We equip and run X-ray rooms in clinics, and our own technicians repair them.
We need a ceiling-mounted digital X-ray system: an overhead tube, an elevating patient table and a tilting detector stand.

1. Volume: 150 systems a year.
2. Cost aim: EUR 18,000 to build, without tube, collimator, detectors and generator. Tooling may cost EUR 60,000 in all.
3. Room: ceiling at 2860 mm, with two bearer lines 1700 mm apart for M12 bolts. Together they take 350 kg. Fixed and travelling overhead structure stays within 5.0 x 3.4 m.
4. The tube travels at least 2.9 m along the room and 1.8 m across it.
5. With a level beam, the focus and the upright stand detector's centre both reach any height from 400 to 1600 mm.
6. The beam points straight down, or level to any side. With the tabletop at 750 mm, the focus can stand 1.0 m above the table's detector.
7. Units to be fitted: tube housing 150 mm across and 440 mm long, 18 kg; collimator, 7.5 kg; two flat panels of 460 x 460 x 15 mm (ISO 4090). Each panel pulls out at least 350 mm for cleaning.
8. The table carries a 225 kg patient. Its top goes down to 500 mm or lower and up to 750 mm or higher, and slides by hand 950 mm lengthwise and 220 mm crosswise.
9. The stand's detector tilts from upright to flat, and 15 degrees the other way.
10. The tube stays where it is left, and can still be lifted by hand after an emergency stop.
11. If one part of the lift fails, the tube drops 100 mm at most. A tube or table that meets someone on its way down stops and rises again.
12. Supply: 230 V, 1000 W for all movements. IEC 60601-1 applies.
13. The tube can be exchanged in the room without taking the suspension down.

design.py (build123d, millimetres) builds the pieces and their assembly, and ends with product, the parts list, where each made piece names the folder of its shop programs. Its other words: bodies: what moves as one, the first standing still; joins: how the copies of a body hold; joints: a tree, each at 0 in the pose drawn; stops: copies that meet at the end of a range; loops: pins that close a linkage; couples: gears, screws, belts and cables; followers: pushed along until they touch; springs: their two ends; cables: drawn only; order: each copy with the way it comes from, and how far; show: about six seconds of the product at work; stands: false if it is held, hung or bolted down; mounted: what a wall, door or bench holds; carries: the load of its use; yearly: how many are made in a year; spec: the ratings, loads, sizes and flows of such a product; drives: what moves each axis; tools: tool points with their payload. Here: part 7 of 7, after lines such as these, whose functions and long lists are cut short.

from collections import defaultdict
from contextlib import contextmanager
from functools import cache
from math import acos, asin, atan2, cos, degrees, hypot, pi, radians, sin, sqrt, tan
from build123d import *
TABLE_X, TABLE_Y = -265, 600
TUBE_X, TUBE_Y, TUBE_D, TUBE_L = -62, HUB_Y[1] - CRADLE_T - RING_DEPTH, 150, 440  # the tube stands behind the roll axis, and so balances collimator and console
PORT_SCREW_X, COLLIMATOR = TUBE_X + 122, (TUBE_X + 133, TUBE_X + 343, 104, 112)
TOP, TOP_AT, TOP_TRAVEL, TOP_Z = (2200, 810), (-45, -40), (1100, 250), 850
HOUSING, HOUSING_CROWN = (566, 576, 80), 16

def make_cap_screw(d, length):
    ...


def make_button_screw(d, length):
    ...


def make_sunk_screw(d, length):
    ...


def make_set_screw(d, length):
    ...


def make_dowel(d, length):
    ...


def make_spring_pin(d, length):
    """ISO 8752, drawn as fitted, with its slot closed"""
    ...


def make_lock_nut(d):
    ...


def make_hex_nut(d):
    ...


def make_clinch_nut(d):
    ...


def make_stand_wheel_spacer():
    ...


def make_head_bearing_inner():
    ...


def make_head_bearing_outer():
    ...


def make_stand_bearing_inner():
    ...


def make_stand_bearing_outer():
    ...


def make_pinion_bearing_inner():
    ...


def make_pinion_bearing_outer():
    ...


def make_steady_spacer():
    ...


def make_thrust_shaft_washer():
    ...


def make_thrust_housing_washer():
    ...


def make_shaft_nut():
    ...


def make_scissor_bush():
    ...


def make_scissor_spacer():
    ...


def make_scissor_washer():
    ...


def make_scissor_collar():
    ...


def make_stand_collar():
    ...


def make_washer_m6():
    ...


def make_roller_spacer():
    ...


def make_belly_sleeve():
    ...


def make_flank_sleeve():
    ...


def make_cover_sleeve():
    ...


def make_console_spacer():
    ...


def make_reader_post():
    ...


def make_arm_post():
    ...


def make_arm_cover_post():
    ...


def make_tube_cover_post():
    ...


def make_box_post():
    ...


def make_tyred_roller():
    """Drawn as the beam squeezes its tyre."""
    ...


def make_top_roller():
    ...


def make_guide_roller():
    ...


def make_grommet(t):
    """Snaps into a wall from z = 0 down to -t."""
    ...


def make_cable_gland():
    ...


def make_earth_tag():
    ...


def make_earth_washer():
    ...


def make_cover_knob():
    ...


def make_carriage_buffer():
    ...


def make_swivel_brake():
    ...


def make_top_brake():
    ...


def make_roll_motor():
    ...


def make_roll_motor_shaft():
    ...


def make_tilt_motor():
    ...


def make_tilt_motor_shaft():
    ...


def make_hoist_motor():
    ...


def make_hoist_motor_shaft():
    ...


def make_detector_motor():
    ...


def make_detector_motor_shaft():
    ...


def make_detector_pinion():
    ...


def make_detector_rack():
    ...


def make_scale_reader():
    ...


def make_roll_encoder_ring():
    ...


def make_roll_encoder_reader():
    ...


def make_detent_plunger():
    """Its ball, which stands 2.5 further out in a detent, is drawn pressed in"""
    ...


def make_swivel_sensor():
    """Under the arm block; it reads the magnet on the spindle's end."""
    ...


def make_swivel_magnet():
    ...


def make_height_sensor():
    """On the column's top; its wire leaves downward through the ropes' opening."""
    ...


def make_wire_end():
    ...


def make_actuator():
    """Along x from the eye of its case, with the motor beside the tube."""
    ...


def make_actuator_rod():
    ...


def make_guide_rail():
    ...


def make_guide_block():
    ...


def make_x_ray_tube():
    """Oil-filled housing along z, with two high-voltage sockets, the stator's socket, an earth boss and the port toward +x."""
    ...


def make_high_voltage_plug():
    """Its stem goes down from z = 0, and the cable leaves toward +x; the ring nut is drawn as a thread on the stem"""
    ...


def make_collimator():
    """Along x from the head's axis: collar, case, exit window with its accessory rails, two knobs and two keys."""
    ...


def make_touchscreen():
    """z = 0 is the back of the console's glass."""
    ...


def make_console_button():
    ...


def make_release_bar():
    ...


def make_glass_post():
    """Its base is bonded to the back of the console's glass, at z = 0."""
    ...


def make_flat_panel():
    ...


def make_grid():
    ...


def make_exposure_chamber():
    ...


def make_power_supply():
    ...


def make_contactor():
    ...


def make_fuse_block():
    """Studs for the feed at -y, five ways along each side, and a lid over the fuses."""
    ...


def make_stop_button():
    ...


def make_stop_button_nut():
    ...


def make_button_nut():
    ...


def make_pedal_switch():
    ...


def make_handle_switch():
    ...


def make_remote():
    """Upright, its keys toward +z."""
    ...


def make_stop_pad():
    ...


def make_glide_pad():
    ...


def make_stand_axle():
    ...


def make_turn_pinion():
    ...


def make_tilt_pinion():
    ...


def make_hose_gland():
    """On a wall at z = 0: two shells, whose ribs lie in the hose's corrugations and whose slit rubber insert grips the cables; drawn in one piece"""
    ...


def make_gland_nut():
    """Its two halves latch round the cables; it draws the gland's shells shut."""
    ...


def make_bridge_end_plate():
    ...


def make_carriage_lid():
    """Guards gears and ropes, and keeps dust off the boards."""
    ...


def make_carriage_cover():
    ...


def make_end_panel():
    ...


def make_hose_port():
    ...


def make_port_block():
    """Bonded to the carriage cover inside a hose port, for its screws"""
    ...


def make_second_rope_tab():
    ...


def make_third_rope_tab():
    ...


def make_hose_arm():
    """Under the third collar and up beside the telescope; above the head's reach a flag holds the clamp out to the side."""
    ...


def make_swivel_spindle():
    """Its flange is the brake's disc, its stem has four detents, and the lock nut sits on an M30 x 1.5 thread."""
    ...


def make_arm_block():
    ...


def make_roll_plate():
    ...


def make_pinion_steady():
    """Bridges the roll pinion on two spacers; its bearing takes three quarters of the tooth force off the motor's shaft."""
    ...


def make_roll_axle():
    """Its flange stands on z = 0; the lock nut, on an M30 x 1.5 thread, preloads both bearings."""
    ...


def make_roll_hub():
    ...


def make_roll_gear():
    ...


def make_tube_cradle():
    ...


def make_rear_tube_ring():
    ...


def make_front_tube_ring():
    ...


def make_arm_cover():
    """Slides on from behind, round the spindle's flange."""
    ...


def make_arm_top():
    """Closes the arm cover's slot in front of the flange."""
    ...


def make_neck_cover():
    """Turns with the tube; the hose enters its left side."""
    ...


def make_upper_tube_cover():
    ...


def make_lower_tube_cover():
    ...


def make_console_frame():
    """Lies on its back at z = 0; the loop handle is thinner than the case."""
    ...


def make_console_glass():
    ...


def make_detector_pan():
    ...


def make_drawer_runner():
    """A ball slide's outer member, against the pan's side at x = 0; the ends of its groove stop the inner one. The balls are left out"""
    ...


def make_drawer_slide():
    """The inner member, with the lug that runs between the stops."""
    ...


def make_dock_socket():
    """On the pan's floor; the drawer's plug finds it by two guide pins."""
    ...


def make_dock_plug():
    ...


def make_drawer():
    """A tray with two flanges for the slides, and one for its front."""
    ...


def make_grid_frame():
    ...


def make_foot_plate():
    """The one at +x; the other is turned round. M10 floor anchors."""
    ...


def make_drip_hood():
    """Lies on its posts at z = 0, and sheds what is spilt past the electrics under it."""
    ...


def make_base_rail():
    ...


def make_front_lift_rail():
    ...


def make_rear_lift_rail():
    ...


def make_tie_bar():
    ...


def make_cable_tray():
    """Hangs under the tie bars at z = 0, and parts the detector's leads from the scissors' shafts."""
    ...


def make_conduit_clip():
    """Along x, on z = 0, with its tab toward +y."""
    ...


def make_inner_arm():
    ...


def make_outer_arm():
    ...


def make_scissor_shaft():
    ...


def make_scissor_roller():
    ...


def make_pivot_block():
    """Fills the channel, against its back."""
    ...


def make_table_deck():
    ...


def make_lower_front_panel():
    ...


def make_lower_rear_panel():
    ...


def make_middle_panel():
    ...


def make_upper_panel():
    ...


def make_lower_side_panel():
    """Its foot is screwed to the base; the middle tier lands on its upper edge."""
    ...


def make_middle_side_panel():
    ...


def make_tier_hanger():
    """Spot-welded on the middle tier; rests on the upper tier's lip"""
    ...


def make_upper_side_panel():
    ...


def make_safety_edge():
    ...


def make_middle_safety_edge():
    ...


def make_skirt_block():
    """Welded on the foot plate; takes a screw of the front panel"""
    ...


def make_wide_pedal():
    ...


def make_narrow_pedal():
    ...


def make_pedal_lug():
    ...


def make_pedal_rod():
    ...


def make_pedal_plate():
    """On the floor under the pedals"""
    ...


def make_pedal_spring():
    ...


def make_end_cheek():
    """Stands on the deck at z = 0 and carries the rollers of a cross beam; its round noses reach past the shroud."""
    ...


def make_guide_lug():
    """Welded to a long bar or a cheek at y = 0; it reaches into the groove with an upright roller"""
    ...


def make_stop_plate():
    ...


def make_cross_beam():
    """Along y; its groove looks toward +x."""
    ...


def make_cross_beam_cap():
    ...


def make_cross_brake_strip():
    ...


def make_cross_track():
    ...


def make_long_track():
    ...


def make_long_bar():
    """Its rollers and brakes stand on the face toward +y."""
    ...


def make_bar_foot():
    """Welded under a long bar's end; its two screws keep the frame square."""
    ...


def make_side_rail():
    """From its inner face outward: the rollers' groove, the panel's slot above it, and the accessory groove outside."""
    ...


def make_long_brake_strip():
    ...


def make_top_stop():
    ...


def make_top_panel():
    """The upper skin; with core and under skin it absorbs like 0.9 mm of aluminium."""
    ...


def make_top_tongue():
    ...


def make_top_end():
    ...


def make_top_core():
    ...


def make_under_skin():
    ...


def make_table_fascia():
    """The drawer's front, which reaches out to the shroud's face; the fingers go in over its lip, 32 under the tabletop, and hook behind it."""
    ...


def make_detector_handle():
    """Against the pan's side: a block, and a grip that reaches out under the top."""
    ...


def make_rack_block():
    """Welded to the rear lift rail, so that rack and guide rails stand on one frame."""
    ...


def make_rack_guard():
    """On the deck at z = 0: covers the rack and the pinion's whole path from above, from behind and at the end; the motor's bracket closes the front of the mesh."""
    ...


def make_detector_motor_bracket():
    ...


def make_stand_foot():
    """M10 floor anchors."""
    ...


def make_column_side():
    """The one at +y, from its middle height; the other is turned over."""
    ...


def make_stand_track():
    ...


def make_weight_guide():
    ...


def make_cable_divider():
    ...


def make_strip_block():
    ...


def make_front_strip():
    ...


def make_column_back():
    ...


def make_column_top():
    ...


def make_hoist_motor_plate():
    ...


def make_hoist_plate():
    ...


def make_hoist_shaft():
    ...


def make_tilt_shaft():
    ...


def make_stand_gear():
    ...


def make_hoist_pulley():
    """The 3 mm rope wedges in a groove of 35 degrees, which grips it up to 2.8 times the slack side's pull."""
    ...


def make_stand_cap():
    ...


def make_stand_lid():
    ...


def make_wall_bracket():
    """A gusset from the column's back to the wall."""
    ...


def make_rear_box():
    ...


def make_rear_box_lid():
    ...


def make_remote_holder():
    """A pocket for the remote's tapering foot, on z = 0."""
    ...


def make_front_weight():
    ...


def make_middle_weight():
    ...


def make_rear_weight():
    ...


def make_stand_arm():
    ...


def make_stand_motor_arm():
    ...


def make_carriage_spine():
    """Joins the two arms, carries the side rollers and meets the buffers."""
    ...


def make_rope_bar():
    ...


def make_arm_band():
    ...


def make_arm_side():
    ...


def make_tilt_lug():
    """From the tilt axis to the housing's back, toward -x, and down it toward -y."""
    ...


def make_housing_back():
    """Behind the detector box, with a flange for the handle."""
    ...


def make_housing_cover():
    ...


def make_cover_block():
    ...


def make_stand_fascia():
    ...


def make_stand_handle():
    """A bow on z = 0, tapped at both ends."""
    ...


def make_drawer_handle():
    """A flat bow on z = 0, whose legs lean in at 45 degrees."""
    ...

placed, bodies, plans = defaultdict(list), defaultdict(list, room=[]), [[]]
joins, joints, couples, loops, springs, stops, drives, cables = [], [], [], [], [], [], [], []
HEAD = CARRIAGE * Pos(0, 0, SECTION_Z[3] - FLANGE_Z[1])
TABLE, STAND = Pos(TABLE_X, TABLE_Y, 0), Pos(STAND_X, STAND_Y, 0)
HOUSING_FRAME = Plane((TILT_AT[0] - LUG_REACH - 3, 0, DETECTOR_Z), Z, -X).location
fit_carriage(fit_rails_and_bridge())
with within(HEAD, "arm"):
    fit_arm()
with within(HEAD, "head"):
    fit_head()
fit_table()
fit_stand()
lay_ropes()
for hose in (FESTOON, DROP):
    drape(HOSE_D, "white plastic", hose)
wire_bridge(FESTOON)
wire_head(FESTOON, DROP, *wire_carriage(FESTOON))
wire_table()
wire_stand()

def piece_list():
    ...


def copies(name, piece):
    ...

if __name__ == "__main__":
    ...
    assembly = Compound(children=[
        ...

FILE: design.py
        *copies("Lock nut M6", make_lock_nut(6)),  # Lock nut M6
        *copies("Third rope tab", make_third_rope_tab()),  # Third rope tab
        *copies("Second rope tab", make_second_rope_tab()),  # Second rope tab
        *copies("Cap screw M6x20", make_cap_screw(6, 20)),  # Cap screw M6x20
        *copies("Tyred roller", make_tyred_roller()),  # Tyred roller
        *copies("Scale reader", make_scale_reader()),  # Scale reader
        *copies("Button screw M3x10", make_button_screw(3, 10)),  # Button screw M3x10
        *copies("Fuse block", make_fuse_block()),  # Fuse block
        *copies("Button screw M4x8", make_button_screw(4, 8)),  # Button screw M4x8
        *copies("Earth tag", make_earth_tag()),  # Earth tag
        *copies("Earth washer", make_earth_washer()),  # Earth washer
        *copies("Button screw M6x8", make_button_screw(6, 8)),  # Button screw M6x8
        *copies("Carriage lid", make_carriage_lid()),  # Carriage lid
        *copies("Button screw M3x8", make_button_screw(3, 8)),  # Button screw M3x8
        *copies("Carriage cover", make_carriage_cover()),  # Carriage cover
        *copies("Port block", make_port_block()),  # Port block
        *copies("Hose port", make_hose_port()),  # Hose port
        *copies("Hose gland", make_hose_gland()),  # Hose gland
        *copies("Gland nut", make_gland_nut()),  # Gland nut
        *copies("Belly sleeve", make_belly_sleeve()),  # Belly sleeve
        *copies("Flank sleeve", make_flank_sleeve()),  # Flank sleeve
        *copies("Washer M6", make_washer_m6()),  # Washer M6
        *copies("Button screw M6x16", make_button_screw(6, 16)),  # Button screw M6x16
        *copies("End panel", make_end_panel()),  # End panel
        *copies("Cover knob", make_cover_knob()),  # Cover knob
        *copies("Hose arm", make_hose_arm()),  # Hose arm
        *copies("Button screw M6x12", make_button_screw(6, 12)),  # Button screw M6x12
        *copies("Bridge end plate", make_bridge_end_plate()),  # Bridge end plate
        *copies("Carriage buffer", make_carriage_buffer()),  # Carriage buffer
        *copies("Button screw M5x16", make_button_screw(5, 16)),  # Button screw M5x16
        *copies("Cap screw M8x10", make_cap_screw(8, 10)),  # Cap screw M8x10
        *copies("Cap screw M5x12", make_cap_screw(5, 12)),  # Cap screw M5x12
        *copies("Swivel spindle", make_swivel_spindle()),  # Swivel spindle
        *copies("Sunk screw M6x25", make_sunk_screw(6, 25)),  # Sunk screw M6x25
        *copies("Dowel 8x20", make_dowel(8, 20)),  # Dowel 8x20
        *copies("Arm block", make_arm_block()),  # Arm block
        *copies("Head bearing outer", make_head_bearing_outer()),  # Head bearing outer
        *copies("Head bearing inner", make_head_bearing_inner()),  # Head bearing inner
        *copies("Thrust housing washer", make_thrust_housing_washer()),  # Thrust housing washer
        *copies("Thrust shaft washer", make_thrust_shaft_washer()),  # Thrust shaft washer
        *copies("Dowel 8x30", make_dowel(8, 30)),  # Dowel 8x30
        *copies("Dowel 8x40", make_dowel(8, 40)),  # Dowel 8x40
        *copies("Swivel brake", make_swivel_brake()),  # Swivel brake
        *copies("Cap screw M4x16", make_cap_screw(4, 16)),  # Cap screw M4x16
        *copies("Arm cover post", make_arm_cover_post()),  # Arm cover post
        *copies("Arm top", make_arm_top()),  # Arm top
        *copies("Shaft nut", make_shaft_nut()),  # Shaft nut
        *copies("Detent plunger", make_detent_plunger()),  # Detent plunger
        *copies("Swivel magnet", make_swivel_magnet()),  # Swivel magnet
        *copies("Swivel sensor", make_swivel_sensor()),  # Swivel sensor
        *copies("Button screw M4x20", make_button_screw(4, 20)),  # Button screw M4x20
        *copies("Roll plate", make_roll_plate()),  # Roll plate
        *copies("Roll motor", make_roll_motor()),  # Roll motor
        *copies("Roll motor shaft", make_roll_motor_shaft()),  # Roll motor shaft
        *copies("Sunk screw M4x12", make_sunk_screw(4, 12)),  # Sunk screw M4x12
        *copies("Turn pinion", make_turn_pinion()),  # Turn pinion
        *copies("Reader post", make_reader_post()),  # Reader post
        *copies("Roll axle", make_roll_axle()),  # Roll axle
        *copies("Button screw M8x30", make_button_screw(8, 30)),  # Button screw M8x30
        *copies("Roll hub", make_roll_hub()),  # Roll hub
        *copies("Roll gear", make_roll_gear()),  # Roll gear
        *copies("Dowel 8x24", make_dowel(8, 24)),  # Dowel 8x24
        *copies("Roll encoder ring", make_roll_encoder_ring()),  # Roll encoder ring
        *copies("Steady spacer", make_steady_spacer()),  # Steady spacer

        *copies("Pinion steady", make_pinion_steady()),  # Pinion steady
        *copies("Pinion bearing outer", make_pinion_bearing_outer()),  # Pinion bearing outer
        *copies("Pinion bearing inner", make_pinion_bearing_inner()),  # Pinion bearing inner
        *copies("Cap screw M6x45", make_cap_screw(6, 45)),  # Cap screw M6x45
        *copies("Roll encoder reader", make_roll_encoder_reader()),  # Roll encoder reader
        *copies("Arm cover", make_arm_cover()),  # Arm cover
        *copies("Tube cradle", make_tube_cradle()),  # Tube cradle
        *copies("Rear tube ring", make_rear_tube_ring()),  # Rear tube ring
        *copies("Sunk screw M6x20", make_sunk_screw(6, 20)),  # Sunk screw M6x20
        *copies("Neck cover", make_neck_cover()),  # Neck cover
        *copies("Button screw M4x12", make_button_screw(4, 12)),  # Button screw M4x12
        *copies("Cap screw M6x25", make_cap_screw(6, 25)),  # Cap screw M6x25
        *copies("X ray tube", make_x_ray_tube()),  # X ray tube
        *copies("High voltage plug", make_high_voltage_plug()),  # High voltage plug
        *copies("Front tube ring", make_front_tube_ring()),  # Front tube ring
        *copies("Cap screw M6x35", make_cap_screw(6, 35)),  # Cap screw M6x35
        *copies("Tube cover post", make_tube_cover_post()),  # Tube cover post
        *copies("Lower tube cover", make_lower_tube_cover()),  # Lower tube cover
        *copies("Cover sleeve", make_cover_sleeve()),  # Cover sleeve
        *copies("Upper tube cover", make_upper_tube_cover()),  # Upper tube cover
        *copies("Collimator", make_collimator()),  # Collimator
        *copies("Console spacer", make_console_spacer()),  # Console spacer
        *copies("Console frame", make_console_frame()),  # Console frame
        *copies("Cap screw M6x60", make_cap_screw(6, 60)),  # Cap screw M6x60
        *copies("Console glass", make_console_glass()),  # Console glass
        *copies("Touchscreen", make_touchscreen()),  # Touchscreen
        *copies("Console button", make_console_button()),  # Console button
        *copies("Button nut", make_button_nut()),  # Button nut
        *copies("Glass post", make_glass_post()),  # Glass post
        *copies("Release bar", make_release_bar()),  # Release bar
        *copies("Sunk screw M3x12", make_sunk_screw(3, 12)),  # Sunk screw M3x12
        *copies("Foot plate", make_foot_plate()),  # Foot plate
        *copies("Base rail", make_base_rail()),  # Base rail
        *copies("Skirt block", make_skirt_block()),  # Skirt block
        *copies("Pedal lug", make_pedal_lug()),  # Pedal lug
        *copies("Pedal plate", make_pedal_plate()),  # Pedal plate
        *copies("Cable gland", make_cable_gland()),  # Cable gland
        *copies("Scissor shaft", make_scissor_shaft()),  # Scissor shaft
        *copies("Actuator", make_actuator()),  # Actuator
        *copies("Actuator rod", make_actuator_rod()),  # Actuator rod
        *copies("Set screw M8x8", make_set_screw(8, 8)),  # Set screw M8x8
        *copies("Inner arm", make_inner_arm()),  # Inner arm
        *copies("Scissor bush", make_scissor_bush()),  # Scissor bush
        *copies("Set screw M8x12", make_set_screw(8, 12)),  # Set screw M8x12
        *copies("Scissor spacer", make_scissor_spacer()),  # Scissor spacer
        *copies("Scissor washer", make_scissor_washer()),  # Scissor washer
        *copies("Outer arm", make_outer_arm()),  # Outer arm
        *copies("Scissor collar", make_scissor_collar()),  # Scissor collar
        *copies("Set screw M6x6", make_set_screw(6, 6)),  # Set screw M6x6
        *copies("Pivot block", make_pivot_block()),  # Pivot block
        *copies("Set screw M6x10", make_set_screw(6, 10)),  # Set screw M6x10
        *copies("Scissor roller", make_scissor_roller()),  # Scissor roller
        *copies("Power supply", make_power_supply()),  # Power supply
        *copies("Button screw M4x10", make_button_screw(4, 10)),  # Button screw M4x10
        *copies("Contactor", make_contactor()),  # Contactor
        *copies("Box post", make_box_post()),  # Box post
        *copies("Drip hood", make_drip_hood()),  # Drip hood
        *copies("Pedal spring", make_pedal_spring()),  # Pedal spring
        *copies("Pedal switch", make_pedal_switch()),  # Pedal switch
        *copies("Wide pedal", make_wide_pedal()),  # Wide pedal
        *copies("Narrow pedal", make_narrow_pedal()),  # Narrow pedal
        *copies("Pedal rod", make_pedal_rod()),  # Pedal rod
        *copies("Set screw M3x10", make_set_screw(3, 10)),  # Set screw M3x10
        *copies("Front lift rail", make_front_lift_rail()),  # Front lift rail
        *copies("Rear lift rail", make_rear_lift_rail()),  # Rear lift rail
        *copies("Tie bar", make_tie_bar()),  # Tie bar
        *copies("Rack block", make_rack_block()),  # Rack block
        *copies("Cable tray", make_cable_tray()),  # Cable tray
        *copies("Conduit clip", make_conduit_clip()),  # Conduit clip
        *copies("Guide rail", make_guide_rail()),  # Guide rail
        *copies("Guide block", make_guide_block()),  # Guide block
        *copies("Cap screw M4x14", make_cap_screw(4, 14)),  # Cap screw M4x14
        *copies("Cap screw M6x6", make_cap_screw(6, 6)),  # Cap screw M6x6
        *copies("Detector rack", make_detector_rack()),  # Detector rack
        *copies("Cap screw M4x20", make_cap_screw(4, 20)),  # Cap screw M4x20
        *copies("Table deck", make_table_deck()),  # Table deck
        *copies("Grommet 3", make_grommet(3)),  # Grommet 3
        *copies("Clinch nut M4", make_clinch_nut(4)),  # Clinch nut M4
        *copies("Clinch nut M5", make_clinch_nut(5)),  # Clinch nut M5
        *copies("Stop plate", make_stop_plate()),  # Stop plate
        *copies("Stop button", make_stop_button()),  # Stop button
        *copies("Stop button nut", make_stop_button_nut()),  # Stop button nut
        *copies("End cheek", make_end_cheek()),  # End cheek
        *copies("Guide lug", make_guide_lug()),  # Guide lug
        *copies("Guide roller", make_guide_roller()),  # Guide roller
        *copies("Top roller", make_top_roller()),  # Top roller
        *copies("Roller spacer", make_roller_spacer()),  # Roller spacer
        *copies("Hex nut M8", make_hex_nut(8)),  # Hex nut M8
        *copies("Top brake", make_top_brake()),  # Top brake
        *copies("Detector pan", make_detector_pan()),  # Detector pan
        *copies("Grommet 2", make_grommet(2)),  # Grommet 2
        *copies("Dock socket", make_dock_socket()),  # Dock socket
        *copies("Detector handle", make_detector_handle()),  # Detector handle
        *copies("Handle switch", make_handle_switch()),  # Handle switch
        *copies("Detector motor bracket", make_detector_motor_bracket()),  # Detector motor bracket
        *copies("Detector motor", make_detector_motor()),  # Detector motor
        *copies("Detector motor shaft", make_detector_motor_shaft()),  # Detector motor shaft
        *copies("Detector pinion", make_detector_pinion()),  # Detector pinion
        *copies("Rack guard", make_rack_guard()),  # Rack guard
        *copies("Drawer", make_drawer()),  # Drawer
        *copies("Drawer runner", make_drawer_runner()),  # Drawer runner
        *copies("Drawer slide", make_drawer_slide()),  # Drawer slide
        *copies("Dock plug", make_dock_plug()),  # Dock plug
        *copies("Flat panel", make_flat_panel()),  # Flat panel
        *copies("Table fascia", make_table_fascia()),  # Table fascia
        *copies("Button screw M4x6", make_button_screw(4, 6)),  # Button screw M4x6
        *copies("Grid", make_grid()),  # Grid
        *copies("Exposure chamber", make_exposure_chamber()),  # Exposure chamber
        *copies("Grid frame", make_grid_frame()),  # Grid frame
        *copies("Lower side panel", make_lower_side_panel()),  # Lower side panel
        *copies("Glide pad", make_glide_pad()),  # Glide pad
        *copies("Button screw M5x10", make_button_screw(5, 10)),  # Button screw M5x10
        *copies("Lower front panel", make_lower_front_panel()),  # Lower front panel
        *copies("Lower rear panel", make_lower_rear_panel()),  # Lower rear panel
        *copies("Middle side panel", make_middle_side_panel()),  # Middle side panel
        *copies("Tier hanger", make_tier_hanger()),  # Tier hanger
        *copies("Middle panel", make_middle_panel()),  # Middle panel
        *copies("Middle safety edge", make_middle_safety_edge()),  # Middle safety edge
        *copies("Upper side panel", make_upper_side_panel()),  # Upper side panel
        *copies("Upper panel", make_upper_panel()),  # Upper panel
        *copies("Safety edge", make_safety_edge()),  # Safety edge
        *copies("Cross beam", make_cross_beam()),  # Cross beam
        *copies("Cross brake strip", make_cross_brake_strip()),  # Cross brake strip
        *copies("Cross track", make_cross_track()),  # Cross track
        *copies("Cross beam cap", make_cross_beam_cap()),  # Cross beam cap
        *copies("Stop pad", make_stop_pad()),  # Stop pad
        *copies("Button screw M8x20", make_button_screw(8, 20)),  # Button screw M8x20
        *copies("Long bar", make_long_bar()),  # Long bar
        *copies("Bar foot", make_bar_foot()),  # Bar foot
        *copies("Button screw M4x30", make_button_screw(4, 30)),  # Button screw M4x30
        *copies("Under skin", make_under_skin()),  # Under skin
        *copies("Top core", make_top_core()),  # Top core
        *copies("Top end", make_top_end()),  # Top end
        *copies("Top tongue", make_top_tongue()),  # Top tongue
        *copies("Top panel", make_top_panel()),  # Top panel
        *copies("Side rail", make_side_rail()),  # Side rail
        *copies("Long brake strip", make_long_brake_strip()),  # Long brake strip
        *copies("Button screw M4x40", make_button_screw(4, 40)),  # Button screw M4x40
        *copies("Long track", make_long_track()),  # Long track
        *copies("Top stop", make_top_stop()),  # Top stop
        *copies("Button screw M6x50", make_button_screw(6, 50)),  # Button screw M6x50
        *copies("Stand foot", make_stand_foot()),  # Stand foot
        *copies("Column side", make_column_side()),  # Column side
        *copies("Stand track", make_stand_track()),  # Stand track
        *copies("Weight guide", make_weight_guide()),  # Weight guide
        *copies("Cable divider", make_cable_divider()),  # Cable divider
        *copies("Strip block", make_strip_block()),  # Strip block
        *copies("Carriage spine", make_carriage_spine()),  # Carriage spine
        *copies("Stand arm", make_stand_arm()),  # Stand arm
        *copies("Stand motor arm", make_stand_motor_arm()),  # Stand motor arm
        *copies("Rope bar", make_rope_bar()),  # Rope bar
        *copies("Wire end", make_wire_end()),  # Wire end
        *copies("Stand axle", make_stand_axle()),  # Stand axle
        *copies("Stand wheel spacer", make_stand_wheel_spacer()),  # Stand wheel spacer
        *copies("Stand bearing outer", make_stand_bearing_outer()),  # Stand bearing outer
        *copies("Stand bearing inner", make_stand_bearing_inner()),  # Stand bearing inner
        *copies("Tilt motor", make_tilt_motor()),  # Tilt motor
        *copies("Tilt motor shaft", make_tilt_motor_shaft()),  # Tilt motor shaft
        *copies("Tilt pinion", make_tilt_pinion()),  # Tilt pinion
        *copies("Tilt shaft", make_tilt_shaft()),  # Tilt shaft
        *copies("Stand collar", make_stand_collar()),  # Stand collar
        *copies("Stand gear", make_stand_gear()),  # Stand gear
        *copies("Spring pin 6x30", make_spring_pin(6, 30)),  # Spring pin 6x30
        *copies("Rear weight", make_rear_weight()),  # Rear weight
        *copies("Middle weight", make_middle_weight()),  # Middle weight
        *copies("Front weight", make_front_weight()),  # Front weight
        *copies("Sunk screw M8x60", make_sunk_screw(8, 60)),  # Sunk screw M8x60
        *copies("Front strip", make_front_strip()),  # Front strip
        *copies("Column top", make_column_top()),  # Column top
        *copies("Hoist plate", make_hoist_plate()),  # Hoist plate
        *copies("Hoist motor plate", make_hoist_motor_plate()),  # Hoist motor plate
        *copies("Hoist motor", make_hoist_motor()),  # Hoist motor
        *copies("Hoist motor shaft", make_hoist_motor_shaft()),  # Hoist motor shaft
        *copies("Hoist pulley", make_hoist_pulley()),  # Hoist pulley
        *copies("Hoist shaft", make_hoist_shaft()),  # Hoist shaft
        *copies("Height sensor", make_height_sensor()),  # Height sensor
        *copies("Column back", make_column_back()),  # Column back
        *copies("Stand cap", make_stand_cap()),  # Stand cap
        *copies("Stand lid", make_stand_lid()),  # Stand lid
        *copies("Wall bracket", make_wall_bracket()),  # Wall bracket
        *copies("Rear box", make_rear_box()),  # Rear box
        *copies("Rear box lid", make_rear_box_lid()),  # Rear box lid
        *copies("Remote holder", make_remote_holder()),  # Remote holder
        *copies("Remote", make_remote()),  # Remote
        *copies("Arm band", make_arm_band()),  # Arm band
        *copies("Arm post", make_arm_post()),  # Arm post
        *copies("Arm side", make_arm_side()),  # Arm side
        *copies("Tilt lug", make_tilt_lug()),  # Tilt lug
        *copies("Spring pin 6x40", make_spring_pin(6, 40)),  # Spring pin 6x40
        *copies("Housing back", make_housing_back()),  # Housing back
        *copies("Stand handle", make_stand_handle()),  # Stand handle
        *copies("Button screw M8x16", make_button_screw(8, 16)),  # Button screw M8x16
        *copies("Stand fascia", make_stand_fascia()),  # Stand fascia
        *copies("Drawer handle", make_drawer_handle()),  # Drawer handle
        *copies("Housing cover", make_housing_cover()),  # Housing cover
        *copies("Cover block", make_cover_block()),  # Cover block
    ])

MOUNTED = ("Ceiling rail", "Fixing block", "Foot plate", "Stand foot")  # by the building's own anchors; the stand's wall bracket has one too
STAND_FACE = (HOUSING_FRAME * Pos(0, 0, HOUSING[2])).position + STAND.position
product = {
    "name": "Ceiling-suspended digital X-ray system",
    "yearly": 150,
    "pieces": piece_list(),
    "bodies": dict(bodies),
    "joins": joins,
    "joints": joints,
    "stops": stops,
    "loops": loops,
    "couples": couples,
    "followers": [{"joint": "middle tier", "between": ["Tier hanger-1", "Upper side panel-1"], "toward": -1}],
    "springs": springs,
    "drives": drives,
    "tools": [
        {"on": "Collimator-1", "at": list((HEAD * Pos(COLLIMATOR[1], TUBE_Y, 0)).position), "payload_kg": 2},
        {"on": "Top panel-1", "at": [TABLE_X + TOP_AT[0], TABLE_Y + TOP_AT[1], TOP_Z], "payload_kg": 225},
        {"on": "Housing cover-1", "at": list(STAND_FACE), "payload_kg": 5},
    ],
    "carries": [{"on": ["Top panel-1"], "newtons": 2210}],
    "cables": cables,
    "order": plans[0],
    "show": [
        {"move": {"bridge": 450, "carriage": 125, "lift": 300, "stand lift": 335}, "seconds": 1},
        {"move": {"lift": -450, "stand lift": -415, "table lift": -400}, "seconds": 1.5},
        {"move": {"lift": 400, "roll": -90, "tilt": 90, "swivel": 90}, "seconds": 1.5},
        {"move": {"bridge": 445, "carriage": 795, "swivel": 0, "table lift": 0}, "seconds": 1.5},
        {"move": {"top lengthwise": 450, "top crosswise": 40, "roll": -72, "table detector": 320}, "seconds": 1.5},
    ],
    "stands": False,
    "mounted": [f"{name}-{k + 1}" for name in MOUNTED for k in range(len(placed[name]))],
    "spec": {"grams": 700000, "volts": 230, "watts": 1000},
}
